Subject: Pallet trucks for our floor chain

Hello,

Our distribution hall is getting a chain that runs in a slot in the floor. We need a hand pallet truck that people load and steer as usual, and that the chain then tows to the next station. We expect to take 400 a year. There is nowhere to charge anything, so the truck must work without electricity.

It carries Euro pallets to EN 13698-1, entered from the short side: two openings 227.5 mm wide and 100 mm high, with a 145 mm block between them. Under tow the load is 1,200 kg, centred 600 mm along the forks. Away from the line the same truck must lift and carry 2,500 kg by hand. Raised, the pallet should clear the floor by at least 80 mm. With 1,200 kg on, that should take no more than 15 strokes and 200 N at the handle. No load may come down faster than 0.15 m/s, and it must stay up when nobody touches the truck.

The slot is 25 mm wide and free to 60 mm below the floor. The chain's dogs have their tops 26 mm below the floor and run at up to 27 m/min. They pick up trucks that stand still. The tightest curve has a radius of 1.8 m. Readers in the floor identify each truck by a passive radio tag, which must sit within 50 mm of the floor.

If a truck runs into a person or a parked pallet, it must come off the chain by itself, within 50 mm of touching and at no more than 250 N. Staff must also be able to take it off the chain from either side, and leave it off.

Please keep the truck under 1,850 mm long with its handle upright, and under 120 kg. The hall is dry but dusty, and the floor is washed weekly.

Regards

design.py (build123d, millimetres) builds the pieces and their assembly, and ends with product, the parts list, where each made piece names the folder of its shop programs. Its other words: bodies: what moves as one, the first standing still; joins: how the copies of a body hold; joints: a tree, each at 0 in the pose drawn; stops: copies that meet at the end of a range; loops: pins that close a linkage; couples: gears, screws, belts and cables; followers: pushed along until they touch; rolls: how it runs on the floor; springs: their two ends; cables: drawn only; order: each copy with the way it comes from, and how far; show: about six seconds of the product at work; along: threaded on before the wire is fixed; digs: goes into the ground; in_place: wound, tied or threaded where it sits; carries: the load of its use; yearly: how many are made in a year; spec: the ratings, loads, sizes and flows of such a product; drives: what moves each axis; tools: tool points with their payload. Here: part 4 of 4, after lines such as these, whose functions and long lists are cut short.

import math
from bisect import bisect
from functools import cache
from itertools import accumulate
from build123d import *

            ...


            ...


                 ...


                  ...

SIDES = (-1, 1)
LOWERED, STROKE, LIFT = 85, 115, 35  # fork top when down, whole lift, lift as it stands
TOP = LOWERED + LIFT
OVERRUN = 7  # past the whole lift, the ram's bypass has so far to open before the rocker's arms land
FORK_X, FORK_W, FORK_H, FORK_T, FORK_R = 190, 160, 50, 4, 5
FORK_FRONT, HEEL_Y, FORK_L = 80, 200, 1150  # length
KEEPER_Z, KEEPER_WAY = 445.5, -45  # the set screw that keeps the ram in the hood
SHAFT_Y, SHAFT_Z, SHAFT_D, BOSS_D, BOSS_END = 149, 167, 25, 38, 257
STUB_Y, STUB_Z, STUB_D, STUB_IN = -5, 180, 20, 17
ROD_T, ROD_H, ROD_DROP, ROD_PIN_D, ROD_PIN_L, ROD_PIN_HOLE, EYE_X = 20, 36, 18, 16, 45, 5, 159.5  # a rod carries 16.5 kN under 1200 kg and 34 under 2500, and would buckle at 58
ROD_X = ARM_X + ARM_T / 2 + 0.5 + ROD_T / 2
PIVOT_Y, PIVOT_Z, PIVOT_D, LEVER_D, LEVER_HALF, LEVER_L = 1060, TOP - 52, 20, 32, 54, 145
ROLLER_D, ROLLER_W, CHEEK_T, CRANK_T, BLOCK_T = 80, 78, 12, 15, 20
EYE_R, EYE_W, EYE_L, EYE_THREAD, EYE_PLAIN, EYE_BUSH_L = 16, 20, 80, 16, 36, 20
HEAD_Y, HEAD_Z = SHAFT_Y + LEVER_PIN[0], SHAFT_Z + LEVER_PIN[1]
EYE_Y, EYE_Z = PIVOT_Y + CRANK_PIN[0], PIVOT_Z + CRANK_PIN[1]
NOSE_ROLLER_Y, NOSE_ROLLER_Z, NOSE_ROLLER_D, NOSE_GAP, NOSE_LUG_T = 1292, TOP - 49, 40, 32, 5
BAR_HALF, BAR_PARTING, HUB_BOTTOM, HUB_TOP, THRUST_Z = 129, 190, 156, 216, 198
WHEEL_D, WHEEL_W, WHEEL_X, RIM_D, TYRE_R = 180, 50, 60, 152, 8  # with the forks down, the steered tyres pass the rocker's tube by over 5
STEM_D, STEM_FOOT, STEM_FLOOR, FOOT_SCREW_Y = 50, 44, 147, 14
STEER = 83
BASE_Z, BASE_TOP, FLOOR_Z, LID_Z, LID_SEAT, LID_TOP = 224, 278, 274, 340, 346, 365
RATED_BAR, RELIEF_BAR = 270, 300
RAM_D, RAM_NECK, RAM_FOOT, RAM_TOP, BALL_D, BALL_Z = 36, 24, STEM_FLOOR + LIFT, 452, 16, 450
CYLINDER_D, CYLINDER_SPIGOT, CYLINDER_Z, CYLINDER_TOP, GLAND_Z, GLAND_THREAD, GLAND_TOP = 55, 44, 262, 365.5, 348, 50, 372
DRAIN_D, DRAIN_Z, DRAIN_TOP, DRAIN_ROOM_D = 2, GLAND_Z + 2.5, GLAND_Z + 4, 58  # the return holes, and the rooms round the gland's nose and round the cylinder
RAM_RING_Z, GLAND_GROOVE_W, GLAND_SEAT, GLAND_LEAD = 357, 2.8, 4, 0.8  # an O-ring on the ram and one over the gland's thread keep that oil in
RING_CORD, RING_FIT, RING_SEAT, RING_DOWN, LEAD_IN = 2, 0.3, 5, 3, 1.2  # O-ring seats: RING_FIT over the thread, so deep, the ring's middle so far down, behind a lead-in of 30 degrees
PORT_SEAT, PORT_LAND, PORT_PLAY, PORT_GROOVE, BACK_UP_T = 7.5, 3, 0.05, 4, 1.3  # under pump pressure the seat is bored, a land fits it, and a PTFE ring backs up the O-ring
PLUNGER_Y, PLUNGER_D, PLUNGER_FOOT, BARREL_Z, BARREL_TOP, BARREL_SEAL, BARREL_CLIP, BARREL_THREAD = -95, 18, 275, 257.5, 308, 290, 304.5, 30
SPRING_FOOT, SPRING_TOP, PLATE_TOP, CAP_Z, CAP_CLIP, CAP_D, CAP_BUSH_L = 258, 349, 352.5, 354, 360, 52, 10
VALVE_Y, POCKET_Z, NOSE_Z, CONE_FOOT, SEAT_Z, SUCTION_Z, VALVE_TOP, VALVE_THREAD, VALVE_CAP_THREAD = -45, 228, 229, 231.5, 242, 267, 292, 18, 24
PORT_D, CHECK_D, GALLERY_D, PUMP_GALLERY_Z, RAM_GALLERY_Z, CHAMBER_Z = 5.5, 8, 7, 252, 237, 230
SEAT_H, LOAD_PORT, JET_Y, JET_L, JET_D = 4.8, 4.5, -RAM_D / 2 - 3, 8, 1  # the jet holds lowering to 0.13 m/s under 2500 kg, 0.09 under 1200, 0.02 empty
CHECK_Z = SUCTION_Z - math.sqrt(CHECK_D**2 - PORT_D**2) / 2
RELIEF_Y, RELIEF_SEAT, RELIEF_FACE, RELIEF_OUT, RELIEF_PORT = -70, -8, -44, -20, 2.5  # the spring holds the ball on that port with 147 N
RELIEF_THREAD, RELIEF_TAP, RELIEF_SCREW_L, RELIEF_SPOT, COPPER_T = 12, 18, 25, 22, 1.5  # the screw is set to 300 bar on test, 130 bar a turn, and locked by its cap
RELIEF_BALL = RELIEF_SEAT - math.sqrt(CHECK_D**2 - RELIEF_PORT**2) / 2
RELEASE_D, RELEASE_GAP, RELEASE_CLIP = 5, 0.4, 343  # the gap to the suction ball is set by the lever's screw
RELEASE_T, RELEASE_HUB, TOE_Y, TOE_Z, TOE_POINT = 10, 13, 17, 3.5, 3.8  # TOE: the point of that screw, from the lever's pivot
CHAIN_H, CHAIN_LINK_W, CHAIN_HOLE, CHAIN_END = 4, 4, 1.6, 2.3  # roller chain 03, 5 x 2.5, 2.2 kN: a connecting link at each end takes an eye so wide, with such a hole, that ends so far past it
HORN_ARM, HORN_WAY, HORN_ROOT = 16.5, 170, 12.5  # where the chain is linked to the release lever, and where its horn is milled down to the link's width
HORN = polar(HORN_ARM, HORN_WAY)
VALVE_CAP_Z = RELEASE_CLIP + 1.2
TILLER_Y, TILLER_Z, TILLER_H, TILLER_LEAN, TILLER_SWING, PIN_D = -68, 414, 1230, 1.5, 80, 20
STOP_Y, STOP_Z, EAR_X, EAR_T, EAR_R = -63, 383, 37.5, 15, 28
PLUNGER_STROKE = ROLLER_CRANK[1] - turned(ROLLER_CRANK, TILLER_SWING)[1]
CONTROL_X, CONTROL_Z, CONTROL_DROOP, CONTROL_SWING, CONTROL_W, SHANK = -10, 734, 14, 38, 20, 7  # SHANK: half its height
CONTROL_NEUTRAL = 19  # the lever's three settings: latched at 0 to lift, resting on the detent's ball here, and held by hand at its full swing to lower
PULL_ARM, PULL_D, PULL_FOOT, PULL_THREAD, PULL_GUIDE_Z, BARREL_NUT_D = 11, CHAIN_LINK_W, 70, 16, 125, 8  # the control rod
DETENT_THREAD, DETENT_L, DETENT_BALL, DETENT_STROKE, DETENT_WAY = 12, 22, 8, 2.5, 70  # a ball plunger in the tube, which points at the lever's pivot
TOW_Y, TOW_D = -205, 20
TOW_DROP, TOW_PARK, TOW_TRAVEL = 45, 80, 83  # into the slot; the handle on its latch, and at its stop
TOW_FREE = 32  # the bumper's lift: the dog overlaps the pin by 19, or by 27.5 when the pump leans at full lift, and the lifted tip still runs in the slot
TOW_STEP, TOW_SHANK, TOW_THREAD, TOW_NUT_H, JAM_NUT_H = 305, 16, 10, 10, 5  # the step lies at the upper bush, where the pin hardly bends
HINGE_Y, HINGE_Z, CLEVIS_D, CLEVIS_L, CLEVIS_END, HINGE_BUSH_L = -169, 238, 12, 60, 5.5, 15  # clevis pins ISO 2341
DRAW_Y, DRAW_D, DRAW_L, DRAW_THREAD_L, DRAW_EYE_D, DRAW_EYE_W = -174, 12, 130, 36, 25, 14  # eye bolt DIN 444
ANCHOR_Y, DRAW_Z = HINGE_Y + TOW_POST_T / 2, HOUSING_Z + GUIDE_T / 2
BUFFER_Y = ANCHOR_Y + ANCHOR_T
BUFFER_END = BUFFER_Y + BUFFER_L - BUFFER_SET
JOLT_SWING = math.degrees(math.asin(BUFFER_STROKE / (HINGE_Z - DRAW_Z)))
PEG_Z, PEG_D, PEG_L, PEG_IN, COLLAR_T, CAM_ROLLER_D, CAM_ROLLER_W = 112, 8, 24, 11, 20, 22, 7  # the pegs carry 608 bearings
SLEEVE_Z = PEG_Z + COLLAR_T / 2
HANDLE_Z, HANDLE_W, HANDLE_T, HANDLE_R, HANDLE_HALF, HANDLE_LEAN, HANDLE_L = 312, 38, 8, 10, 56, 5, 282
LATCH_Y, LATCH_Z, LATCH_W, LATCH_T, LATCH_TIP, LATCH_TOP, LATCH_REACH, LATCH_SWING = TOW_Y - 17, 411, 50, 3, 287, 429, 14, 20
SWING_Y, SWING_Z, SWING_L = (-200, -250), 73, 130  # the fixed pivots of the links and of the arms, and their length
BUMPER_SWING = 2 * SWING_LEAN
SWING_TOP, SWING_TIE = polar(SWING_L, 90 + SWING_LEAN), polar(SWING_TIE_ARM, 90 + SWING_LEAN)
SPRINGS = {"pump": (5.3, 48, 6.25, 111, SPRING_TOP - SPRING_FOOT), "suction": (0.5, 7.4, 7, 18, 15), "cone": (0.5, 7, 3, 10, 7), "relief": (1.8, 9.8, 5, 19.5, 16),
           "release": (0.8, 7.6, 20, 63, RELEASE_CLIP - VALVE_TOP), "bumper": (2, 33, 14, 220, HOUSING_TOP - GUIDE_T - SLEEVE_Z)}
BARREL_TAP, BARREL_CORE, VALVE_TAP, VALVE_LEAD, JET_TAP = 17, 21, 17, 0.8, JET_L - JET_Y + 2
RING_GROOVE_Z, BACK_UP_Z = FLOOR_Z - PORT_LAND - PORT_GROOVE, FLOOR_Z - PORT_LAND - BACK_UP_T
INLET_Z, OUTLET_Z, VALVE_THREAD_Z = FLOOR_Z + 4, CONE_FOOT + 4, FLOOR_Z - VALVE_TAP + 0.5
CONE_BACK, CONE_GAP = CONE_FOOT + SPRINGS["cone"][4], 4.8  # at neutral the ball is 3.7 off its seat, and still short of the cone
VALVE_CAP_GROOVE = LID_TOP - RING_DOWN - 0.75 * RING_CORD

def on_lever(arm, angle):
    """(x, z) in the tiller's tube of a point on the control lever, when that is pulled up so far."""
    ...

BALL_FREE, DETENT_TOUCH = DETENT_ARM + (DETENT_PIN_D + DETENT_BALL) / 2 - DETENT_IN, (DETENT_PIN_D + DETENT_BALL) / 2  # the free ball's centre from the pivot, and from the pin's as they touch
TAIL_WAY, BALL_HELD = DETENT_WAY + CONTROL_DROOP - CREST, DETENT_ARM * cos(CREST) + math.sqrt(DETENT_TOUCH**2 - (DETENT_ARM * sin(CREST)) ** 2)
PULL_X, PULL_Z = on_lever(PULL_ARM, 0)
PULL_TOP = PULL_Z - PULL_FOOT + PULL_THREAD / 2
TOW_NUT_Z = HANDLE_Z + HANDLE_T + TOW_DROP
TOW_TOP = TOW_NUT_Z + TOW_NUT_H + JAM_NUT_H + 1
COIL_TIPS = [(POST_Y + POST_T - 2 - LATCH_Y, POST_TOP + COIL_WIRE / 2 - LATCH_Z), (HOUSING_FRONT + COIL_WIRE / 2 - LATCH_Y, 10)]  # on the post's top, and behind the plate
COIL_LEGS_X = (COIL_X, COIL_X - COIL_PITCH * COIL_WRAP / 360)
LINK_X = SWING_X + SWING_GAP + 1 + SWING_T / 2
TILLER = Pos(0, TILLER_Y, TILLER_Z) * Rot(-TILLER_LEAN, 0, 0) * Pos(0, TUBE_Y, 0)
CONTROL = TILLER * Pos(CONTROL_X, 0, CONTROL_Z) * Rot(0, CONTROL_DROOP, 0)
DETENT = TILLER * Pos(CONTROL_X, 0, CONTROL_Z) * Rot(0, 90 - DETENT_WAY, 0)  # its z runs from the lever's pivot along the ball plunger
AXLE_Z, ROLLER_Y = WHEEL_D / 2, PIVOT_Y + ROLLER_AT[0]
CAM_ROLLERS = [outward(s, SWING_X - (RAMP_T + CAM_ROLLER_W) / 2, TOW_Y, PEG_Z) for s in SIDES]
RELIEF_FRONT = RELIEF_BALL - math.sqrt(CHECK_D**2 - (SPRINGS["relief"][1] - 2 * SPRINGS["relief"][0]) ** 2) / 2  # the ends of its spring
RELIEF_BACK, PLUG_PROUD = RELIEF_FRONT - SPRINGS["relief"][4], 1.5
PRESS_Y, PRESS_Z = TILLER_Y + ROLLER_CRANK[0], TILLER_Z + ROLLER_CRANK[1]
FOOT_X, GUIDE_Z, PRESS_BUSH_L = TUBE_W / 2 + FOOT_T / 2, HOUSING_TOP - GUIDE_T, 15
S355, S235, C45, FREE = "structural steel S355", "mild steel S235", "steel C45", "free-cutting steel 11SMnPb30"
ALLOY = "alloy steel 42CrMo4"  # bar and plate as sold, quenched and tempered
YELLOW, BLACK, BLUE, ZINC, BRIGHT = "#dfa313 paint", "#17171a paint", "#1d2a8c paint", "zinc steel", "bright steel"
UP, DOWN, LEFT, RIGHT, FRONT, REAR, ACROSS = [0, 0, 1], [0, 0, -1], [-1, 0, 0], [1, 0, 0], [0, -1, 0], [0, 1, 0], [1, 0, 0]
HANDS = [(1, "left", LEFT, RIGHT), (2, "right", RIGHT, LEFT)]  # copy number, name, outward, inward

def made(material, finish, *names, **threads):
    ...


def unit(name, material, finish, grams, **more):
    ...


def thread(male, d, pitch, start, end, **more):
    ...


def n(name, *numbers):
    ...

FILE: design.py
def nth(k, *names):
    return [f"{name}-{k}" for name in names]


def one(*names): return nth(1, *names)
def two(*names): return nth(1, *names) + nth(2, *names)
def at(place, *point): return list((place * Pos(*point)).position)
def in_tube(*move): return at(Rot(-TILLER_LEAN, 0, 0), *move)


def joined(how, first, *others):
    return [[first, other, how] for other in others]


def put(copies, way=None, travel=0):
    return {"put": [copies] if isinstance(copies, str) else copies, **({"from": way, "travel": travel} if way else {})}


def group(name, *steps):
    return {"group": name, "steps": list(steps)}


def hinge(name, on, point, axis=ACROSS, moves=None, **more):
    return {"name": name, "type": "hinge", "on": on, "moves": moves or name, "at": list(point), "axis": axis, **more}


def slide(name, on, point, travel, axis=UP, moves=None, **more):
    return {**hinge(name, on, point, axis, moves, **more), "type": "slide", "range": list(travel)}


def spring(name, start, body, end, on="steering"):
    return {"copy": f"{name}-1", "from": [on, list(start)], "to": [body, list(end)]}


def spring_pin(d, length, kilonewtons, grams):
    return {f"Spring pin {d}x{length}": unit(f"slotted spring pin ISO 8752 {d} x {length}, heavy duty, {kilonewtons} kN", "spring steel", "oiled spring steel", grams)}


def bush(name, grams):
    return unit(name, "mild steel strip with sintered bronze and PTFE lining", "tin-plated steel", grams)


def back_up_ring(bore, grams):
    return unit(f"back-up ring for O-ring {bore} x 2, PTFE, scarf cut, 1.3 thick", "PTFE", "white plastic", grams, flexible=True)


def circlip(name, grams):
    return unit(name, "spring steel", "blackened steel", grams, flexible=True)


def seal(name, grams):
    return unit(name, "polyurethane 93 shore a", "blue rubber", grams)


THRUST, BALL_PLUNGER = "thrust ball bearing 51110, 50 x 70 x 14", "ball plunger M12 x 22, slot, steel, heavy spring, 61 to 110 N"
CONTROL_AXIS = [0, -cos(TILLER_LEAN), sin(TILLER_LEAN)]
TILLER_DOWN = [0, -sin(TILLER_LEAN), -cos(TILLER_LEAN)]
CHAIN_PULL = on_lever(PULL_ARM, CONTROL_SWING)[1] - PULL_Z
EYE_AT = (TILLER_Y - STOP_Y, TILLER_Z - STOP_Z)  # the chain's eye, from the release lever's pivot
EYE_REACH, CHAIN_LEFT = math.hypot(*EYE_AT), math.dist(EYE_AT, HORN) - CHAIN_PULL
RELEASE_SWING = HORN_WAY - math.degrees(math.atan2(EYE_AT[1], EYE_AT[0]) + math.acos((EYE_REACH**2 + HORN_ARM**2 - CHAIN_LEFT**2) / (2 * EYE_REACH * HORN_ARM)))
RELEASE_TRAVEL = TOE_Z - turned((TOE_Y + TOE_POINT / 2, TOE_Z), -RELEASE_SWING)[1]
KEEPER_OUT = [*polar(1, KEEPER_WAY), 0]
DETENT_AXIS = [b - a for a, b in zip(at(DETENT, 0, 0, 0), at(DETENT, 0, 0, 1))]
RAM_AREA = math.pi * RAM_D**2 / 4
PIVOT_PARTS = ("Swing sleeve", "Swing washer", "Swing bolt")

product = {
    "name": "Towline hand pallet truck",
    "yearly": 400,
    "pieces": {
        **made(S355, YELLOW, "Fork left", "Fork right", "Nose band", "End plate", "Fork strip", "Cross tie", "Heel plate", "Side left", "Side right", "Shaft bracket", "Shaft boss", "Pivot block", "Nose lug",
               "Rocker tube", "Rocker arm", "Rocker lug", "Lever tube", "Inner cheek", "Outer cheek", "Crank lug", "Stem", "Tank half", "Ear"),
        **made(S355, YELLOW, "Pump base", threads=[thread(False, d, 1.5, (0, y, FLOOR_Z - BASE_Z - PORT_SEAT), (0, y, FLOOR_Z - BASE_Z - deep)) for d, y, deep in ((BARREL_THREAD, PLUNGER_Y, BARREL_TAP), (VALVE_THREAD, VALVE_Y, VALVE_TAP))]
               + [thread(False, RELIEF_THREAD, 1.5, *[(RELIEF_FACE + x, RELIEF_Y, PUMP_GALLERY_Z - BASE_Z) for x in (0, RELIEF_TAP)])]),
        **made(S355, YELLOW, "Pump lid", threads=[thread(False, VALVE_CAP_THREAD, 1.5, (0, VALVE_Y, LID_TOP - LID_Z - RING_SEAT), (0, VALVE_Y, LID_SEAT - LID_Z))]),
        **made(S355, YELLOW, "Cylinder", threads=[thread(False, GLAND_THREAD, 1.5, (0, 0, CYLINDER_TOP - GLAND_SEAT - CYLINDER_Z), (0, 0, DRAIN_TOP - CYLINDER_Z))]),
        **made(ALLOY, YELLOW, "Push rod"),
        **made(ALLOY, YELLOW, "Rod socket", threads=[thread(False, EYE_THREAD, 2, (0, 0, 0), (0, 0, -34))]),
        **made(ALLOY, ZINC, "Eye bolt", threads=[thread(True, EYE_THREAD, 2, (0, 0, -EYE_L), (0, 0, -EYE_PLAIN))]),
        **made(S235, ZINC, "Control rod", threads=[thread(True, PULL_D, 0.7, (0, 0, PULL_TOP - PULL_THREAD), (0, 0, PULL_TOP))]),
        **made(FREE, ZINC, "Barrel nut", threads=[thread(False, PULL_D, 0.7, (0, -BARREL_NUT_D / 2, 0), (0, BARREL_NUT_D / 2, 0))]),
        **made("cast steel", YELLOW, "Hood"),
        **made("ductile iron", YELLOW, "Crossbar"),
        **made("cast iron", BLACK, "Wheel centre"),
        **made("rubber NR", "black rubber", "Tyre"),
        **made("PA6", "ivory plastic", "Load roller", "Nose roller"),
        **made("PA12", "dark grey plastic", "Control lever"),
        **made("PP", "#2a4bb8 plastic", "Bumper"),
        **made("aluminium 5052-H32", "aluminium", "Type plate"),
        **made("phosphor bronze", "bronze", "Guide ring"),
        **made(C45, ZINC, "Stub pin", "Roller axle", "Wheel axle"),
        **made(ALLOY, ZINC, "Rocker shaft", "Rod pin", "Pivot pin", "Tiller pin", "Stop pin"),
        **made(C45, "chrome", "Ram piston", "Plunger"),
        **made(C45, BRIGHT, "Pressure roller", "Roller pin", "Valve seat", "Valve cone", "Release pin"),
        **made(ALLOY, "blackened steel", "Tow pin", threads=[thread(True, TOW_THREAD, 1.5, (0, 0, TOW_NUT_Z - 7), (0, 0, TOW_TOP))]),
        **made(FREE, ZINC, "Roller spacer", "Wheel spacer", "Nose sleeve", "Swing sleeve", "Plunger cap", "Spring plate"),
        **made(FREE, BRIGHT, "Valve ring"),
        **made(FREE, ZINC, "Gland nut", threads=[thread(True, GLAND_THREAD, 1.5, (0, 0, DRAIN_TOP - GLAND_Z), (0, 0, CYLINDER_TOP - 3.8 - GLAND_Z))]),
        **made(FREE, ZINC, "Valve cap", threads=[thread(True, VALVE_CAP_THREAD, 1.5, (0, 0, 0), (0, 0, VALVE_CAP_GROOVE - VALVE_CAP_Z))]),
        **made(C45, BRIGHT, "Pump barrel", threads=[thread(True, BARREL_THREAD, 1.5, (0, 0, 0), (0, 0, RING_GROOVE_Z - BARREL_Z))]),
        **made(C45, BRIGHT, "Valve body", threads=[thread(True, VALVE_THREAD, 1.5, (0, 0, VALVE_THREAD_Z - NOSE_Z), (0, 0, RING_GROOVE_Z - NOSE_Z))]),
        **made("spring steel", "blackened steel", *[f"{kind.title()} spring" for kind in SPRINGS], "Latch spring"),
        **made(S235, BLACK, "Tiller tube", "Tiller loop", "Foot boss", "Latch head"),
        **made(S355, BLACK, "Foot plate", "Pawl"),
        **made(S355, ZINC, "Release lever", "Handle bar", "Pin housing", "Guide block", "Foot block", "Tow foot", "Tow tab", "Lift collar", "Lift sleeve", "Swing cheek", "Swing link", "Swing arm", "Swing tie", "Ramp plate",
               "Stop plate", "Tow post", "Anchor plate", "Buffer plate", "Detent block"),
        **made(S235, ZINC, "Carrier", "Handle loop"),
        **made(S235, BLUE, "Latch post", "Latch plate"),
        **{name: {"bought": size, "finish": ZINC} for name, size in {
            "Nose bolt": "ISO4017 M8x55", "Lock nut": "ISO7040 M8", "Rod nut": "ISO4035 M16", "Foot screw": "ISO4762 M10x20", "Tab screw": "ISO10642 M8x20", "Tag screw": "ISO4762 M4x12", "Jam nut": "ISO4035 M10",
            "Release nut": "ISO4035 M5", "Post screw": "ISO4762 M6x12", "Head screw": "ISO7380 M5x8", "Latch screw": "ISO7380 M5x12", "Bumper screw": "ISO7380 M8x25", "Bumper washer": "ISO7089 M8",
            "Swing bolt": "ISO4017 M8x20", "Swing washer": "ISO7089 M8", "Clevis washer": "ISO7089 M12", "Draw nut": "ISO7040 M12"}.items()},
        **{name: {"bought": size} for name, size in {
            "Ram keeper": "ISO4026 M6x20", "Release screw": "ISO4026 M5x16", "Bearing inner": "BEARING 6204", "Bearing outer": "BEARING 6204", "Ram ball": f"BALL {BALL_D}", "Valve ball": f"BALL {CHECK_D}",
            "Lid O-ring": "ORING 55x2", "Ram O-ring": "ORING 36x2", "Gland O-ring": "ORING 47x2", "Plunger cap O-ring": "ORING 52x2", "Valve cap O-ring": "ORING 21x2", "Cam bearing inner": "BEARING 608", "Cam bearing outer": "BEARING 608",
            "E-clip": "DIN6799 4", "Peg": "ISO2338 8x24"}.items()},
        **{name: {"bought": f"ORING {size}", "material": "rubber NBR 90 Shore A"} for name, size in {"Barrel O-ring": "27x2", "Valve O-ring": "15x2", "Nose O-ring": "12.5x1.5"}.items()},
        "Barrel back-up ring": back_up_ring(27, 0.42),
        "Valve back-up ring": back_up_ring(15, 0.24),
        **spring_pin(4, 26, 11.24, 1.53), **spring_pin(4, 30, 11.24, 1.77), **spring_pin(5, 40, 17.54, 3.687), **spring_pin(6, 40, 26.04, 5.289), **spring_pin(6, 50, 26.04, 6.6), **spring_pin(8, 50, 42.76, 11.179),
        "Stem bush": bush("wrapped composite bush 50 x 55 x 40", 123.7),
        "Stub bush": bush("wrapped composite bush 20 x 23 x 15", 11.4),
        "Tiller bush": bush("wrapped composite bush 20 x 23 x 15", 11.4),
        "Rod bush": bush("wrapped composite bush 16 x 18 x 20", 8.01),
        "Rocker bush": bush("flanged composite bush 25 x 28 x 21.5, flange 35", 24.03),
        "Lever bush": bush("flanged composite bush 20 x 23 x 21.5, flange 30", 19.62),
        "Eye bush": bush("wrapped composite bush 16 x 18 x 20", 8.01),
        "Roller bush": bush("wrapped composite bush 10 x 12 x 15", 3.9),
        "Plunger bush": bush("wrapped composite bush 18 x 20 x 10", 4.5),
        "Guide bush": bush("wrapped composite bush 20 x 23 x 20", 15.2),
        "Sleeve bush": bush("wrapped composite bush 25 x 28 x 20", 18.7),
        "Hinge bush": bush("wrapped composite bush 12 x 14 x 15", 4.6),
        "Swing bush": bush("flanged composite bush 12 x 14 x 9, flange 20", 3.96),
        "Grease nipple": unit("grease nipple M6, DIN 71412 A, straight", "zinc steel", ZINC, 3.1, threads=[thread(True, 6, 1, (0, 0, -5.5), (0, 0, 0))]),
        "Thrust housing washer": unit(THRUST, "bearing steel 100Cr6", "ground steel", 59.2),
        "Thrust balls": unit(THRUST, "bearing steel 100Cr6 balls in a pressed steel cage", BRIGHT, 40),
        "Thrust shaft washer": unit(THRUST, "bearing steel 100Cr6", "ground steel", 60.8),
        "Lever clip": unit("E-clip DIN 6799 15, groove 15 x 1.55", "spring steel", "blackened steel", 3.4),
        "Circlip 18": circlip("shaft circlip DIN 471 18 x 1.2, groove 17 x 1.3", 1.104),
        "Circlip 20": circlip("shaft circlip DIN 471 20 x 1.2, groove 19 x 1.3", 1.308),
        "Circlip 50": circlip("shaft circlip DIN 471 50 x 2, groove 47 x 2.15", 9.806),
        "Bore circlip 26": circlip("bore circlip DIN 472 26 x 1.2, groove 27.2 x 1.3", 1.593),
        "Bore circlip 52": circlip("bore circlip DIN 472 52 x 2, groove 55 x 2.15", 8.768),
        "Shim ring": unit("shim ring 20 x 28 x 1.5, steel, DIN 988", "steel", BRIGHT, 3.55),
        "Ram seal": seal("hydraulic rod seal 36 x 46 x 7, polyurethane u-cup, 400 bar", 4.33),
        "Plunger seal": seal("hydraulic rod seal 18 x 26 x 5, polyurethane u-cup, 400 bar", 1.33),
        "Ram wiper": unit("rod wiper 36 x 44 x 4, on a steel ring, for an open seat", "rubber NBR", "black rubber", 5.5),
        "Plunger wiper": unit("rod wiper 18 x 26 x 4, on a steel ring, for an open seat", "rubber NBR", "black rubber", 3),
        "Release seal": unit("lip seal 5 x 9 x 2, on a steel ring", "rubber NBR", "black rubber", 0.2),
        "Copper ring": unit("flat sealing ring DIN 7603 12 x 16 x 1.5, copper, for M12", "copper", "copper", 1.12),
        "Relief screw": unit("set screw DIN 913 M12x1.5 x 25, flat point, hexagon socket 6", "steel", "blackened steel", 17, threads=[thread(True, RELIEF_THREAD, 1.5, (0, 0, 0), (0, 0, -RELIEF_SCREW_L))]),
        "Relief cap": unit("low cap nut DIN 917 M12x1.5", "steel", ZINC, 23, threads=[thread(False, RELIEF_THREAD, 1.5, (0, 0, 0), (0, 0, 13))]),
        "Gallery plug": unit("taper screw plug DIN906 M8x1, steel, hexagon socket 4", "steel", ZINC, 2.5, threads=[thread(True, 8, 1, (0, 0, 0), (0, 0, -8), taper="1:16")]),
        "Oil plug": unit("breather plug M8x1, with sealing ring and a membrane that stops oil, water and dust", "stainless steel 303", BRIGHT, 5.5, threads=[thread(True, 8, 1, (0, 0, 0), (0, 0, -8))]),
        "Lowering jet": unit("hydraulic orifice screw M6 x 8, bore 1.0, hexagon socket 3", "steel", "blackened steel", 1.5, threads=[thread(True, 6, 1, (0, 0, 0), (0, 0, -JET_L))]),
        "Detent body": unit(BALL_PLUNGER, "mild steel", "blackened steel", 13.5, threads=[thread(True, DETENT_THREAD, 1.75, (0, 0, -DETENT_L), (0, 0, 0))]),
        "Detent ball": unit(BALL_PLUNGER, "hardened steel", "hardened steel", 2.1),
        "Detent pin": unit("dowel pin ISO 8734 8 x 20, hardened", "hardened steel", "ground steel", 7.8),
        "Clevis pin": unit("clevis pin ISO2341 B 12 x 60, 3.2 mm cross hole, zinc-plated", "free-cutting steel", ZINC, 62.38),
        "Split pin": unit("cotter pin ISO 1234 3.2 x 20, zinc plated, legs spread", "mild steel", ZINC, 1),
        "Draw bolt": unit("eye bolt DIN 444 B M12 x 130, class 8.8, zinc plated", "steel, class 8.8", ZINC, 140, threads=[thread(True, DRAW_D, 1.75, (0, 0, -DRAW_L), (0, 0, DRAW_THREAD_L - DRAW_L))]),
        "Buffer": unit("elastomer spring ISO 10069 40 x 13.5 x 80, polyurethane 90 Shore A, 354 N/mm", "polyurethane 90 shore a", "#c9a227 plastic", 110),
        "Adjusting nut": unit("flange nut M10, smooth, class 8, zinc plated, DIN 6923", "steel, class 8", ZINC, 13, threads=[thread(False, TOW_THREAD, 1.5, (0, 0, 0), (0, 0, TOW_NUT_H))]),
        "Radio tag": unit("passive radio tag for metal, 58 x 28 x 6", "ABS", "black plastic", 11),
    },
    "bodies": {
        "crossbar": [*one("Crossbar", "Stem bush", "Thrust housing washer", "Grease nipple"), *two("Stub bush")],
        "thrust balls": one("Thrust balls"),

        "steering": [*one("Thrust shaft washer", "Wheel axle", "Spring pin 8x50", "Stem", "Circlip 50", "Pump base", "Pump lid", "Cylinder", "Lid O-ring", "Ram seal", "Gland nut", "Ram O-ring", "Gland O-ring", "Ram wiper", "Pump barrel", "Barrel O-ring", "Plunger seal",
                          "Guide ring", "Bore circlip 26", "Pump spring", "Plunger cap", "Plunger bush", "Plunger wiper", "Bore circlip 52", "Valve ring", "Cone spring", "Valve seat", "Suction spring", "Valve body", "Valve O-ring", "Nose O-ring", "Release spring",
                          "Barrel back-up ring", "Valve back-up ring", "Plunger cap O-ring", "Valve cap", "Valve cap O-ring", "Release seal", "Oil plug", "Lowering jet", "Relief spring", "Copper ring", "Relief screw", "Relief cap",
                          "Stop pin", "Tiller pin", "Tow foot", "Tow tab", "Tow post", "Anchor plate", "Buffer", "Radio tag"),
                     *two("Tank half", "Ear", "Gallery plug", "Circlip 20", "Lever clip", "Hinge bush", "Foot screw", "Tab screw", "Tag screw"),
                     *[copy for name in ("Bearing inner", "Wheel spacer") for copy in n(name, 1, 2, 3, 4)], *n("Spring pin 5x40", 7, 8, 9, 10)],
        "housing": [*one("Pin housing", "Guide block", "Foot block", "Guide bush", "Sleeve bush", "Latch post", "Latch head", "Spring pin 6x50", "Latch spring", "Bumper spring"),
                    *two("Swing cheek", "Post screw", "Head screw", "Clevis pin", "Clevis washer", "Split pin"), *[copy for name in PIVOT_PARTS for copy in n(name, 1, 2, 3, 4)]],
        "draw bolt": one("Draw bolt", "Buffer plate", "Draw nut"),
        "ram": one("Ram piston", "Ram ball"),
        "frame": [*one("Fork left", "Fork right", "Cross tie", "Heel plate", "Side left", "Side right", "Hood", "Type plate", "Ram keeper", "Rocker shaft"),
                  *two("Nose band", "End plate", "Shaft bracket", "Shaft boss", "Spring pin 6x40", "Pivot pin", "Nose sleeve", "Nose bolt", "Lock nut"),
                  *[copy for name in ("Fork strip", "Pivot block", "Nose lug", "Spring pin 5x40") for copy in n(name, 1, 2, 3, 4)]],
        "rocker": [*one("Rocker tube"), *two("Rocker arm", "Rocker lug", "Rocker bush", "Stub pin", "Rod pin", "Spring pin 4x30"), *n("Spring pin 6x40", 3, 4)],
        **{body: copies for k, hand, _, _ in HANDS for body, copies in {
            f"{hand} rod": nth(k, "Push rod", "Rod bush", "Rod socket", "Rod nut", "Eye bolt", "Eye bush"),
            f"{hand} lever": [*nth(k, "Lever tube", "Inner cheek", "Outer cheek", "Crank lug", "Roller axle", "Roller spacer"), *nth(k + 2, "Rod pin", "Spring pin 4x30"), *n("Spring pin 5x40", k + 4),
                              *n("Lever bush", 2 * k - 1, 2 * k), *n("Shim ring", 2 * k - 1, 2 * k), *n("Bearing inner", 2 * k + 3, 2 * k + 4)],
            f"{hand} roller": [f"Load roller-{k}", *n("Bearing outer", 2 * k + 3, 2 * k + 4)],
            f"{hand} nose roller": nth(k, "Nose roller"),
            f"{hand} link": [f"Swing link-{k}", *n("Swing bush", k, k + 4)],
            f"{hand} cam roller": nth(k, "Cam bearing outer"),
            f"{hand} wheel": [*nth(k, "Wheel centre", "Tyre"), *n("Bearing outer", 2 * k - 1, 2 * k)]}.items()},
        "plunger": one("Plunger", "Spring plate", "Circlip 18"),
        "tiller": [*one("Tiller tube", "Tiller loop", "Roller pin", "Detent block", "Detent body"), *n("Spring pin 4x26", 1, 2, 3, 4, 5), *two("Foot plate", "Foot boss", "Tiller bush")],
        "pressure roller": [*one("Pressure roller"), *two("Roller bush")],
        "control": one("Control lever", "Detent pin"),
        "control rod": one("Control rod", "Barrel nut"),
        "detent": one("Detent ball"),
        "release lever": one("Release lever", "Release screw", "Release nut"),
        "release pin": one("Release pin", "E-clip"),
        "suction valve": one("Valve ball"),
        "load valve": one("Valve cone"),
        "relief valve": n("Valve ball", 2),
        "swing arms": [*two("Swing arm"), *one("Swing tie"), *n("Swing bush", 3, 4, 7, 8)],
        "bumper": [*one("Bumper", "Carrier", "Stop plate"), *two("Ramp plate"), *[copy for name in PIVOT_PARTS for copy in n(name, 5, 6, 7, 8)], *n("Bumper washer", 1, 2, 3, 4), *n("Bumper screw", 1, 2, 3, 4), *n("Lock nut", 3, 4, 5, 6)],
        "collar": [*one("Lift collar"), *two("Peg", "Cam bearing inner")],
        "handle": [*one("Lift sleeve", "Handle bar"), *two("Handle loop")],
        "tow pin": one("Tow pin", "Adjusting nut", "Jam nut"),
        "latch": [*one("Latch plate"), *two("Pawl", "Latch screw")],
    },
    "joins": [  # MAG fillets, but for the butt welds of the stem's collar, the tank's halves and the noses
        *[join for k, hand, _, _ in HANDS for join in (
            *joined("weld", f"Fork {hand}-1", *nth(k, "Nose band", "End plate", "Shaft bracket"), *one("Cross tie", "Heel plate", f"Side {hand}"),
                    *[copy for name in ("Fork strip", "Pivot block", "Nose lug") for copy in n(name, 2 * k - 1, 2 * k)]),
            *[join for i in (2 * k - 1, 2 * k) for join in joined("weld", f"Fork strip-{i}", f"Pivot block-{i}")],
            *joined("weld", f"Side {hand}-1", "Heel plate-1", "Hood-1", f"Shaft boss-{k}"),
            *joined("weld", f"Shaft bracket-{k}", f"Shaft boss-{k}", "Heel plate-1"),
            *joined("weld", "Rocker tube-1", *nth(k, "Rocker arm", "Rocker lug")),
            *joined("weld", f"Push rod-{k}", f"Rod socket-{k}"),
            *joined("weld", f"Lever tube-{k}", *nth(k, "Inner cheek", "Outer cheek", "Crank lug")),
            *joined("weld", f"Tank half-{k}", "Pump base-1", "Pump lid-1"),
            *joined("weld", "Pump lid-1", f"Ear-{k}"),
            *joined("weld", f"Foot plate-{k}", "Tiller tube-1", f"Foot boss-{k}"),
            *joined("weld", f"Swing cheek-{k}", "Pin housing-1"),
            *joined("weld", f"Swing arm-{k}", "Swing tie-1"),
            *joined("weld", "Handle bar-1", f"Handle loop-{k}"),
            *joined("weld", f"Ramp plate-{k}", "Carrier-1", "Stop plate-1"),
            *joined("press", "Rocker tube-1", f"Rocker bush-{k}"),
            *joined("press", f"Push rod-{k}", f"Rod bush-{k}"),
            *joined("press", f"Lever tube-{k}", *n("Lever bush", 2 * k - 1, 2 * k)),
            *joined("press", f"Load roller-{k}", *n("Bearing outer", 2 * k + 3, 2 * k + 4)),
            *joined("press", f"Wheel centre-{k}", *n("Bearing outer", 2 * k - 1, 2 * k)),
            *joined("press", f"Foot boss-{k}", f"Tiller bush-{k}"),
            *joined("press", f"Eye bolt-{k}", f"Eye bush-{k}"),
            *joined("press", "Pressure roller-1", f"Roller bush-{k}"),
            *joined("press", f"Swing link-{k}", *n("Swing bush", k, k + 4)),
            *joined("press", f"Swing arm-{k}", *n("Swing bush", k + 2, k + 6)),
            *joined("press", f"Ear-{k}", *n("Spring pin 5x40", k + 6, k + 8)),
            *joined("press", f"Peg-{k}", "Lift collar-1", f"Cam bearing inner-{k}"),
            *joined("press", f"Shaft boss-{k}", f"Spring pin 6x40-{k}"),
            *joined("press", f"Rocker arm-{k}", f"Spring pin 6x40-{k + 2}"),
            *joined("press", f"Rocker lug-{k}", f"Spring pin 4x30-{k}"),
            *joined("press", f"Crank lug-{k}", f"Spring pin 4x30-{k + 2}"),
            *joined("press", f"Outer cheek-{k}", f"Spring pin 5x40-{k + 4}"),
            *joined("overmould", f"Tyre-{k}", f"Wheel centre-{k}"))],
        *[[f"Pivot block-{k}", f"Spring pin 5x40-{k}", "press"] for k in (1, 2, 3, 4)],
        *joined("weld", "Heel plate-1", "Cross tie-1", "Hood-1"),
        *joined("weld", "Pump base-1", "Stem-1", "Cylinder-1"),
        *joined("weld", "Tank half-1", "Tank half-2"),
        *joined("weld", "Tiller tube-1", "Tiller loop-1"),
        *joined("weld", "Pin housing-1", "Guide block-1", "Foot block-1"),
        *joined("weld", "Tow post-1", "Tow tab-1", "Anchor plate-1"),  # the lap is welded across its two ends
        *joined("weld", "Anchor plate-1", "Tow foot-1"),
        *joined("weld", "Handle bar-1", "Lift sleeve-1"),
        *joined("glue", "Heel plate-1", "Type plate-1"),
        *joined("glue", "Control lever-1", "Detent pin-1"),
        *joined("glue", "Pump base-1", *two("Gallery plug")),  # anaerobic hydraulic thread sealant
        *[join for tapped_piece, screws in {  # thread lock
            "Hood-1": one("Ram keeper"), "Stem-1": two("Foot screw"), "Pump base-1": [*two("Tab screw"), "Lowering jet-1"], "Tow foot-1": two("Tag screw"), "Guide block-1": two("Post screw"),
            **{f"Swing cheek-{k}": n("Swing bolt", k, k + 2) for k in (1, 2)}, **{f"Ramp plate-{k}": n("Swing bolt", k + 4, k + 6) for k in (1, 2)},
            "Latch post-1": two("Head screw"), "Pawl-1": n("Latch screw", 1), "Pawl-2": n("Latch screw", 2), "Detent block-1": one("Detent body")}.items() for join in joined("glue", tapped_piece, *screws)],
        *joined("press", "Crossbar-1", "Stem bush-1", *two("Stub bush")),
        *joined("press", "Stem-1", "Spring pin 8x50-1"),
        *joined("press", "Tiller tube-1", *n("Spring pin 4x26", 1, 2, 3, 4, 5)),
        *joined("press", "Detent block-1", *n("Spring pin 4x26", 4, 5)),
        *joined("press", "Tow post-1", *two("Hinge bush")),
        *joined("press", "Foot plate-2", "Roller pin-1"),
        *joined("press", "Guide block-1", "Sleeve bush-1"),
        *joined("press", "Foot block-1", "Guide bush-1"),
        *joined("press", "Valve body-1", "Valve seat-1", "Valve ring-1"),
        *joined("press", "Valve cap-1", "Release seal-1"),
        *joined("press", "Pump barrel-1", "Guide ring-1"),
        *joined("snap", "Pump lid-1", "Bore circlip 52-1"),
        *joined("snap", "Stop pin-1", *two("Lever clip")),
        *joined("press", "Gland nut-1", "Ram wiper-1"),
        *joined("press", "Plunger cap-1", "Plunger bush-1", "Plunger wiper-1"),
        *joined("press", "Latch head-1", "Spring pin 6x50-1"),
    ],
    "joints": [
        hinge("steer", "crossbar", (0, 0, THRUST_Z), UP, "steering", range=[-STEER, STEER]),
        hinge("thrust balls", "crossbar", (0, 0, THRUST_Z), UP),  # the cage follows the steering at half its turn
        slide("lift", "steering", (0, 0, GLAND_Z), (-LIFT, STROKE + OVERRUN - LIFT), moves="ram"),
        hinge("stubs", "crossbar", (0, STUB_Y, STUB_Z), moves="rocker"),
        hinge("rocker", "rocker", (0, SHAFT_Y, SHAFT_Z), moves="frame"),
        *[joint for side, (_, hand, _, _) in zip(SIDES, HANDS) for joint in (
            hinge(f"{hand} rod", "rocker", (side * ROD_X, HEAD_Y, HEAD_Z)),
            hinge(f"{hand} lever", "frame", (side * FORK_X, PIVOT_Y, PIVOT_Z)),
            hinge(f"{hand} roller", f"{hand} lever", (side * FORK_X, ROLLER_Y, ROLLER_D / 2)),
            hinge(f"{hand} nose roller", "frame", (side * FORK_X, NOSE_ROLLER_Y, NOSE_ROLLER_Z)),
            hinge(f"{hand} wheel", "steering", (side * WHEEL_X, 0, AXLE_Z)))],
        hinge("tiller", "steering", (0, TILLER_Y, TILLER_Z), range=[0, TILLER_SWING], holds_by="hand"),
        hinge("pressure roller", "tiller", (0, PRESS_Y, PRESS_Z)),
        slide("plunger", "steering", (0, PLUNGER_Y, BARREL_SEAL), (-PLUNGER_STROKE, 0)),
        hinge("control", "tiller", at(CONTROL, 0, 0, 0), CONTROL_AXIS, range=[0, CONTROL_SWING], holds_by=["Detent ball-1", "Detent pin-1"]),
        hinge("control rod", "control", at(TILLER, PULL_X, 0, PULL_Z), CONTROL_AXIS, range=[-CONTROL_SWING, 0]),
        slide("detent", "tiller", at(DETENT, 0, 0, BALL_HELD), (BALL_FREE - BALL_HELD, BALL_FREE + DETENT_STROKE - BALL_HELD), DETENT_AXIS),
        hinge("release lever", "steering", (0, STOP_Y, STOP_Z), LEFT),
        slide("release pin", "steering", (0, VALVE_Y, LID_TOP), (-RELEASE_TRAVEL, 0)),
        slide("suction valve", "steering", (0, VALVE_Y, CHECK_Z), (RELEASE_GAP - RELEASE_TRAVEL, 0)),
        slide("load valve", "steering", (0, VALVE_Y, SEAT_Z), (RELEASE_GAP + CONE_GAP - RELEASE_TRAVEL, 0)),
        slide("relief valve", "steering", (RELIEF_BALL, RELIEF_Y, PUMP_GALLERY_Z), (0, 0.5), LEFT, holds_by="load"),
        hinge("jolt", "steering", (0, HINGE_Y, HINGE_Z), LEFT, "housing", range=[0, JOLT_SWING], holds_by="load"),
        hinge("draw bolt", "housing", (0, DRAW_Y, DRAW_Z)),
        hinge("bumper", "housing", (0, SWING_Y[1], SWING_Z), LEFT, "swing arms", range=[0, BUMPER_SWING], after={"jolt": 0}),
        *[hinge(f"{hand} link", "housing", (side * LINK_X, SWING_Y[0], SWING_Z), LEFT) for side, (_, hand, _, _) in zip(SIDES, HANDS)],
        hinge("carrier", "swing arms", (0, SWING_Y[1] + SWING_TOP[0], SWING_Z + SWING_TOP[1]), moves="bumper"),
        slide("collar", "housing", (0, TOW_Y, PEG_Z), (0, TOW_FREE)),
        *[hinge(f"{hand} cam roller", "collar", at(place, 0, 0, CAM_ROLLER_W / 2)) for place, (_, hand, _, _) in zip(CAM_ROLLERS, HANDS)],
        hinge("latch", "housing", (0, LATCH_Y, LATCH_Z), LEFT, range=[0, LATCH_SWING]),
        slide("handle", "collar", (0, TOW_Y, PEG_Z), (0, TOW_TRAVEL), after={"tow pin": -TOW_DROP, "latch": LATCH_SWING}, holds_by="hand"),  # it falls back, unless it is parked on the pawls, whose ramps it pushes aside by itself
        slide("tow pin", "handle", (0, TOW_Y, HANDLE_Z), (-TOW_DROP, 0), holds_by="load"),  # the floor holds it up, and its weight drops it
    ],
    "stops": [
        *[{"joint": "steer", "at": side * STEER, "between": ["Tow tab-1", "Crossbar-1"]} for side in SIDES],
        {"joint": "tiller", "at": 0, "between": ["Foot plate-1", "Stop pin-1"]},
        {"joint": "tiller", "at": TILLER_SWING, "between": ["Foot plate-1", "Stop pin-1"]},
        {"joint": "lift", "at": -LIFT, "between": ["Ram piston-1", "Stem-1"]},
        {"joint": "lift", "at": STROKE + OVERRUN - LIFT, "between": ["Rocker arm-1", "End plate-1"]},
        {"joint": "tow pin", "at": -TOW_DROP, "between": ["Adjusting nut-1", "Lift sleeve-1"]},
        {"joint": "tow pin", "at": 0, "between": ["Tow pin-1", "Lift sleeve-1"]},
        {"joint": "handle", "at": 0, "between": ["Lift sleeve-1", "Lift collar-1"]},
        {"joint": "handle", "at": TOW_TRAVEL, "between": ["Handle bar-1", "Latch head-1"]},
        {"joint": "bumper", "at": BUMPER_SWING, "between": ["Stop plate-1", "Pin housing-1"]},
        {"joint": "jolt", "at": 0, "between": ["Pin housing-1", "Anchor plate-1"]},
        {"joint": "latch", "at": LATCH_SWING, "between": ["Latch plate-1", "Latch head-1"]},
    ],
    "loops": [
        {"between": ["ram", "frame"], "type": "ball", "at": [0, 0, BALL_Z]},
        *[{"between": [f"{hand} rod", f"{hand} lever"], "at": [side * EYE_X, EYE_Y, EYE_Z], "axis": ACROSS} for side, (_, hand, _, _) in zip(SIDES, HANDS)],
        *[{"between": [f"{hand} link", "bumper"], "at": [side * LINK_X, SWING_Y[0] + SWING_TOP[0], SWING_Z + SWING_TOP[1]], "axis": ACROSS} for side, (_, hand, _, _) in zip(SIDES, HANDS)],
        {"between": ["control rod", "tiller"], "type": "slot", "at": at(TILLER, PULL_X, 0, PULL_GUIDE_Z), "axis": CONTROL_AXIS, "along": TILLER_DOWN},
        {"between": ["draw bolt", "steering"], "type": "slot", "at": [0, BUFFER_Y, DRAW_Z], "axis": ACROSS, "along": REAR},
    ],
    "couples": [{"follows": "release lever", "drive": "control rod", "ratio": -RELEASE_SWING / CONTROL_SWING, "cable": True}],
    "followers": [
        {"joint": "collar", "between": ["Cam bearing outer-2", "Ramp plate-2"], "toward": -1},
        {"joint": "plunger", "between": ["Plunger-1", "Pressure roller-1"], "toward": 1},
        {"joint": "detent", "between": ["Detent ball-1", "Detent pin-1"], "toward": -1},
        {"joint": "release pin", "between": ["Release pin-1", "Release screw-1"], "toward": 1},
        {"joint": "suction valve", "between": ["Valve ball-1", "Release pin-1"], "toward": 1},
        {"joint": "load valve", "between": ["Valve cone-1", "Valve ball-1"], "toward": 1},
    ],
    "springs": [
        spring("Pump spring", (0, PLUNGER_Y, SPRING_FOOT), "plunger", (0, PLUNGER_Y, SPRING_TOP)),
        spring("Release spring", (0, VALVE_Y, VALVE_TOP), "release pin", (0, VALVE_Y, RELEASE_CLIP)),
        spring("Suction spring", (0, VALVE_Y, SEAT_Z + SEAT_H), "suction valve", (0, VALVE_Y, SEAT_Z + SEAT_H + SPRINGS["suction"][4])),
        spring("Cone spring", (0, VALVE_Y, CONE_FOOT), "load valve", (0, VALVE_Y, CONE_BACK)),
        spring("Relief spring", (RELIEF_BACK, RELIEF_Y, PUMP_GALLERY_Z), "relief valve", (RELIEF_FRONT, RELIEF_Y, PUMP_GALLERY_Z)),
        spring("Buffer", (0, BUFFER_Y, DRAW_Z), "draw bolt", (0, BUFFER_END, DRAW_Z)),
        spring("Bumper spring", (0, TOW_Y, GUIDE_Z), "collar", (0, TOW_Y, SLEEVE_Z), "housing"),
        spring("Latch spring", at(Pos(COIL_LEGS_X[0], LATCH_Y, LATCH_Z), 0, *COIL_TIPS[0]), "latch", at(Pos(COIL_LEGS_X[1], LATCH_Y, LATCH_Z), 0, *COIL_TIPS[1]), "housing"),
    ],
    # The truck has no supply, motor, sensor or board: the chain in the floor tows it, and the hand pump lifts it. Its one line is the control rod, with a short chain through the tiller's pin to the release lever.
    "cables": [{"d": CHAIN_H, "finish": "blackened steel", "through": [
        ["control rod", at(TILLER, PULL_X, 0, PULL_FOOT - CHAIN_END), TILLER_DOWN],
        ["steering", [0, TILLER_Y, TILLER_Z], DOWN],
        ["release lever", [0, STOP_Y + HORN[0], STOP_Z + HORN[1]], [0, *turned((0, -1), -25)]]]}],
    "rolls": {"along": FRONT, "wheels": [wheel for k, hand, _, _ in HANDS for wheel in ([f"{hand} wheel", f"Tyre-{k}"], [f"{hand} roller", f"Load roller-{k}"])]},
    # The wheels and the load rollers stay on the floor and the forks rise level, so with the bushes' friction the ram needs 13.8 kN for the towed 1200 kg, and 27.5 for the hand truck's 2500.
    "drives": [{"joint": "lift", "by": ["Cylinder-1", "Ram piston-1"], "rated": round(RAM_AREA * RATED_BAR / 10), "peak": round(RAM_AREA * RELIEF_BAR / 10), "speed": 10}],  # no controller moves it: the tiller pumps 10 mm a stroke
    "tools": [{"on": "Fork right-1", "at": [0, HEEL_Y + 600, TOP], "payload_kg": 1200}],  # under tow
    "carries": [{"on": ["Fork left-1", "Fork right-1"], "newtons": 24500}],  # 2500 kg, worked by hand
    "digs": ["Tow pin-1"],
    "order": [  # each weldment is welded, reamed and coated before anything is fitted to it
        group("pump",
              put("Pump base-1"), put("Cylinder-1", UP, 30), put("Stem-1", DOWN, 20), put("Tank half-1", UP, 100), put("Tank half-2", UP, 100), put("Pump lid-1", UP, 40), put(two("Ear"), UP, 20),
              put("Lowering jet-1", REAR, 70), put("Gallery plug-1", FRONT, 20), put("Gallery plug-2", REAR, 20),
              put("Valve ball-2", LEFT, 50), put("Relief spring-1", LEFT, 50), put("Relief screw-1", LEFT, 25), put("Copper ring-1", LEFT, 20), put("Relief cap-1", LEFT, 20),
              group("valve", put("Valve body-1"), *[put(copy, DOWN, 45) for copy in one("Valve ball", "Suction spring", "Valve seat", "Valve cone", "Cone spring", "Valve ring")],
                    put("Valve back-up ring-1", DOWN, 50), put("Valve O-ring-1", DOWN, 50), put("Nose O-ring-1", DOWN, 25)),
              put("@valve", UP, 150), put("Release spring-1", UP, 100),
              group("release pin", put("Release pin-1"), put("E-clip-1", LEFT, 15)), put("@release pin", UP, 120),
              group("valve cap", put("Valve cap-1"), put("Valve cap O-ring-1", DOWN, 25), put("Release seal-1", UP, 10)), put("@valve cap", UP, 50),
              group("barrel", put("Pump barrel-1"), put("Barrel back-up ring-1", DOWN, 20), put("Barrel O-ring-1", DOWN, 20), put("Plunger seal-1", UP, 25), put("Guide ring-1", UP, 20), put("Bore circlip 26-1", UP, 10)), put("@barrel", UP, 130),
              put("Plunger cap O-ring-1", UP, 15), put("Pump spring-1", UP, 120),
              group("plunger", put("Plunger-1"), put("Circlip 18-1", UP, 80), put("Spring plate-1", DOWN, 90)), put("@plunger", UP, 110),
              group("cap", put("Plunger cap-1"), put("Plunger bush-1", UP, 20), put("Plunger wiper-1", UP, 15)), put("@cap", UP, 100), put("Bore circlip 52-1", UP, 90),
              put("Lid O-ring-1", UP, 15), put("Ram seal-1", UP, 40), group("gland", put("Gland nut-1"), put("Ram O-ring-1", UP, 20), put("Gland O-ring-1", DOWN, 20), put("Ram wiper-1", UP, 15)), put("@gland", UP, 40), put("Ram piston-1", UP, 210), put("Ram ball-1", UP, 20),
              put("Oil plug-1", UP, 15), group("release lever", put("Release lever-1"), put("Release screw-1", UP, 20), put("Release nut-1", UP, 10)),  # the chain is linked to its horn on the bench
              put("@release lever", UP, 80), put("Stop pin-1", RIGHT, 100), put(n("Spring pin 5x40", 9, 10), FRONT, 65), put(two("Lever clip"), UP, 80)),
        put("@pump"),
        put("Thrust shaft washer-1", DOWN, 170), put("Thrust balls-1", DOWN, 170), put("Thrust housing washer-1", DOWN, 170),
        group("crossbar", put("Crossbar-1"), put("Stem bush-1", DOWN, 50), put("Grease nipple-1", REAR, 15), *[put(f"Stub bush-{k}", out, 20) for k, _, out, _ in HANDS]), put("@crossbar", DOWN, 170), put("Circlip 50-1", DOWN, 110),
        *[step for k, hand, out, inward in HANDS for step in (
            group(f"{hand} wheel", put(f"Wheel centre-{k}"), {**put(f"Tyre-{k}"), "in_place": "poured"}, put(nth(2 * k - 1, "Bearing inner", "Bearing outer"), inward, 25), put(f"Wheel spacer-{2 * k}", out, 40),  # the tyre is pressed and cured on the rim
                  put(nth(2 * k, "Bearing inner", "Bearing outer"), out, 30), put(f"Wheel spacer-{2 * k - 1}", inward, 20)),
            put(f"@{hand} wheel", DOWN, 130))],
        put("Wheel axle-1", RIGHT, 180), put("Spring pin 8x50-1", FRONT, 60), *[put(f"Circlip 20-{k}", out, 20) for k, _, out, _ in HANDS],
        group("frame",
              put(one("Fork left", "Fork right")), put("Cross tie-1", UP, 60), put(two("End plate"), FRONT, 20), put(two("Nose band"), REAR, 110), *[put(n(name, 1, 2, 3, 4), DOWN, 60) for name in ("Fork strip", "Pivot block", "Nose lug")],
              put(two("Shaft bracket"), UP, 30), put("Heel plate-1", REAR, 30), put("Hood-1", UP, 40),
              *[step for k, hand, out, _ in HANDS for step in (put(f"Side {hand}-1", out, 80), put(f"Shaft boss-{k}", out, 90))],
              put("Type plate-1", FRONT, 20),
              group("rocker", put("Rocker tube-1"), *[put(f"{name}-{k}", out, 60) for name in ("Rocker arm", "Rocker lug", "Rocker bush") for k, _, out, _ in HANDS]),
              put("@rocker", FRONT, 200), put("Rocker shaft-1", RIGHT, 530), put(two("Spring pin 6x40"), FRONT, 45),
              *[step for k, hand, out, inward in HANDS for step in (
                  group(f"{hand} rod", put(f"Push rod-{k}"), put(f"Rod socket-{k}", REAR, 60), put(f"Rod bush-{k}", out, 20),
                        group(f"{hand} eye", put(f"Eye bolt-{k}"), put(f"Eye bush-{k}", out, 20), put(f"Rod nut-{k}", FRONT, 40)), put(f"@{hand} eye", REAR, 40)),
                  group(f"{hand} roller", put(f"Load roller-{k}"), put(nth(2 * k + 3, "Bearing inner", "Bearing outer"), LEFT, 25), put(f"Roller spacer-{k}", RIGHT, 80), put(nth(2 * k + 4, "Bearing inner", "Bearing outer"), RIGHT, 25)),
                  group(f"{hand} linkage", put(f"Lever tube-{k}"), put(f"Crank lug-{k}", inward, 60), put(f"Inner cheek-{k}", inward, 30), put(f"Outer cheek-{k}", out, 30),
                        put(f"Lever bush-{2 * k - 1}", LEFT, 30), put(f"Lever bush-{2 * k}", RIGHT, 30), put(f"@{hand} roller", REAR, 80), put(n("Shim ring", 2 * k - 1, 2 * k), REAR, 60), put(f"Roller axle-{k}", out, 120),
                        put(f"Spring pin 5x40-{k + 4}", UP, 45), put(f"@{hand} rod", UP, 80), put(f"Rod pin-{k + 2}", inward, 60), put(f"Spring pin 4x30-{k + 2}", FRONT, 35)),
                  put(f"@{hand} linkage", DOWN, 130), put(f"Pivot pin-{k}", out, 170), put(n("Spring pin 5x40", 2 * k - 1, 2 * k), DOWN, 45), put(f"Rod pin-{k}", inward, 60), put(f"Spring pin 4x30-{k}", FRONT, 35),
                  group(f"{hand} nose roller", put(f"Nose roller-{k}"), put(f"Nose sleeve-{k}", out, 40)), put(f"@{hand} nose roller", DOWN, 60), put(f"Nose bolt-{k}", out, 70), put(f"Lock nut-{k}", inward, 20))]),
        put("@frame", UP, 120), put("Ram keeper-1", KEEPER_OUT, 25),
        *[put(f"Stub pin-{k}", out, 50) for k, _, out, _ in HANDS], put(n("Spring pin 6x40", 3, 4), UP, 45),
        group("tiller",
              put("Tiller tube-1"), put("Tiller loop-1", FRONT, 40), *[put(f"{name}-{k}", out, 30) for name in ("Foot plate", "Foot boss", "Tiller bush") for k, _, out, _ in HANDS],
              group("pressure roller", put("Pressure roller-1"), *[put(f"Roller bush-{k}", out, 20) for k, _, out, _ in HANDS]), put("@pressure roller", FRONT, 40), put("Roller pin-1", RIGHT, 70),
              group("detent", put("Detent block-1"), put(one("Detent body", "Detent ball"), DETENT_AXIS, 25)),
              {"put": ["@detent"], "path": [in_tube(0, 0, -32), in_tube(50, 0, 0), in_tube(0, -40, 0)]}, put(n("Spring pin 4x26", 4, 5), CONTROL_AXIS, 30),
              group("control", put("Control lever-1"), put("Detent pin-1", CONTROL_AXIS, 25), put("Barrel nut-1", CONTROL_AXIS, 25)),
              {"put": ["@control"], "path": [in_tube(28, 0, -4), in_tube(16, 0, 12), in_tube(0, -40, 0)]}, put("Spring pin 4x26-1", CONTROL_AXIS, 30),
              put("Control rod-1", TILLER_DOWN, 780), put(n("Spring pin 4x26", 2, 3), CONTROL_AXIS, 30)),
        put("@tiller", UP, 90), put("Tiller pin-1", RIGHT, 100), put(n("Spring pin 5x40", 7, 8), FRONT, 45),  # the chain is fed up through the pin's eye, and linked to the rod through the tube's hatch
        group("bumper", put("Carrier-1"), put(two("Ramp plate"), REAR, 20), put("Stop plate-1", UP, 90)),
        group("swing arms", put("Swing tie-1"), *[put(f"Swing arm-{k}", out, 20) for k, _, out, _ in HANDS], *[put(n("Swing bush", k + 2, k + 6), inward, 15) for k, _, _, inward in HANDS]),
        *[step for k, hand, out, inward in HANDS for step in (
            group(f"{hand} link", put(f"Swing link-{k}"), put(n("Swing bush", k, k + 4), inward, 15)),
            group(f"{hand} peg", put(f"Peg-{k}"), put(nth(k, "Cam bearing inner", "Cam bearing outer"), out, 15)))],
        group("tow bracket", put("Tow post-1"), put("Anchor plate-1", REAR, 20), put("Tow foot-1", DOWN, 20), put("Tow tab-1", REAR, 20), *[put(f"Hinge bush-{k}", out, 20) for k, _, out, _ in HANDS],
              put("Radio tag-1", DOWN, 20), put(two("Tag screw"), DOWN, 20)),
        group("tow gear",
              put("Pin housing-1"), put("Foot block-1", DOWN, 30), put("Guide block-1", UP, 30), *[put(f"Swing cheek-{k}", out, 20) for k, _, out, _ in HANDS],
              put("Sleeve bush-1", UP, 30), put("Guide bush-1", UP, 40), put("Lift collar-1", REAR, 70), put("Bumper spring-1", REAR, 70), put("@swing arms", FRONT, 60), put("@bumper", UP, 230),
              *[step for k, hand, out, _ in HANDS for step in (put(f"@{hand} peg", out, 40), put(f"@{hand} link", out, 20), *[put(n(name, k, k + 2, k + 4, k + 6), out, 25) for name in PIVOT_PARTS])],
              group("handle", put("Handle bar-1"), put("Lift sleeve-1", DOWN, 20), put(two("Handle loop"), UP, 20)), put("@handle", UP, 200),
              put("Tow pin-1", DOWN, 340), put("Adjusting nut-1", UP, 25), put("Jam nut-1", UP, 20),
              group("pawls", put("Latch plate-1"), put(two("Pawl"), DOWN, 60), put(two("Latch screw"), FRONT, 20)),
              group("latch", put("Latch post-1"), put("Latch head-1", UP, 50), put(two("Head screw"), REAR, 15), put("Latch spring-1", FRONT, 60), put("@pawls", FRONT, 60), put("Spring pin 6x50-1", RIGHT, 60)),
              put("@latch", UP, 60), put(two("Post screw"), REAR, 20),
              put("Draw bolt-1", REAR, 40), put("@tow bracket", REAR, 130), put(two("Clevis pin"), RIGHT, 70), put(two("Clevis washer"), LEFT, 15), {**put(two("Split pin")), "in_place": "opened"},
              put("Buffer-1", REAR, 110), put("Buffer plate-1", REAR, 30), put("Draw nut-1", REAR, 20)),
        put("@tow gear", FRONT, 120), put(two("Foot screw"), DOWN, 30), put(two("Tab screw"), DOWN, 30),
        put("Bumper-1", FRONT, 100), put(n("Bumper washer", 1, 2, 3, 4), FRONT, 20), put(n("Bumper screw", 1, 2, 3, 4), FRONT, 35), put(n("Lock nut", 3, 4, 5, 6), REAR, 20),
    ],
    "show": [
        {"move": {"tiller": 60, "lift": 9}, "seconds": 0.4}, {"move": {"tiller": 0}, "seconds": 0.3},
        {"move": {"tiller": 60, "lift": 18}, "seconds": 0.4}, {"move": {"tiller": 0}, "seconds": 0.3},
        {"move": {"tiller": 60, "lift": 27}, "seconds": 0.4}, {"move": {"tiller": 0}, "seconds": 0.3},
        {"move": {"control": CONTROL_NEUTRAL}, "seconds": 0.2}, {"move": {"tiller": 45}, "seconds": 0.3}, {"move": {"tiller": 0}, "seconds": 0.2},  # at neutral the tiller swings without pumping
        {"move": {"tow pin": -TOW_DROP}, "seconds": 0.3}, {"move": {"jolt": 5}, "seconds": 0.2}, {"move": {"jolt": 0, "roll": 60}, "seconds": 0.2},
        {"move": {"roll": 400, "steer": 20}, "seconds": 0.8}, {"move": {"roll": 700, "steer": 0}, "seconds": 0.8},
        {"move": {"bumper": BUMPER_SWING, "jolt": 0}, "seconds": 0.4}, {"move": {"bumper": 0, "jolt": 0}, "seconds": 0.3},
        {"move": {"latch": LATCH_SWING}, "seconds": 0.2}, {"move": {"handle": TOW_PARK}, "seconds": 0.5}, {"move": {"latch": 0}, "seconds": 0.2},
        {"move": {"control": CONTROL_SWING}, "seconds": 0.3}, {"move": {"lift": -2}, "seconds": 0.7}, {"move": {"control": CONTROL_NEUTRAL}, "seconds": 0.2},  # let go, the lever springs back
    ],
    "spec": {
        "grams": 100000,
        "flows": [{"of": "oil", "bar": RELIEF_BAR, "in": [0, 0, STEM_FLOOR + 10], "out": [20, VALVE_Y, 300], "open": {"control": CONTROL_SWING}, "shut": {"control": 0}, "bore": JET_D}],
        "loads": [{"on": "Tow pin-1", "newtons": 5600, "way": FRONT, "at": [0, TOW_Y, 5]}, {"joint": "tiller", "newtons": 400}, {"in": "Cylinder-1", "bar": RELIEF_BAR}],  # the dog's jolt at 0.45 m/s, a hand, the relief valve
    },
}
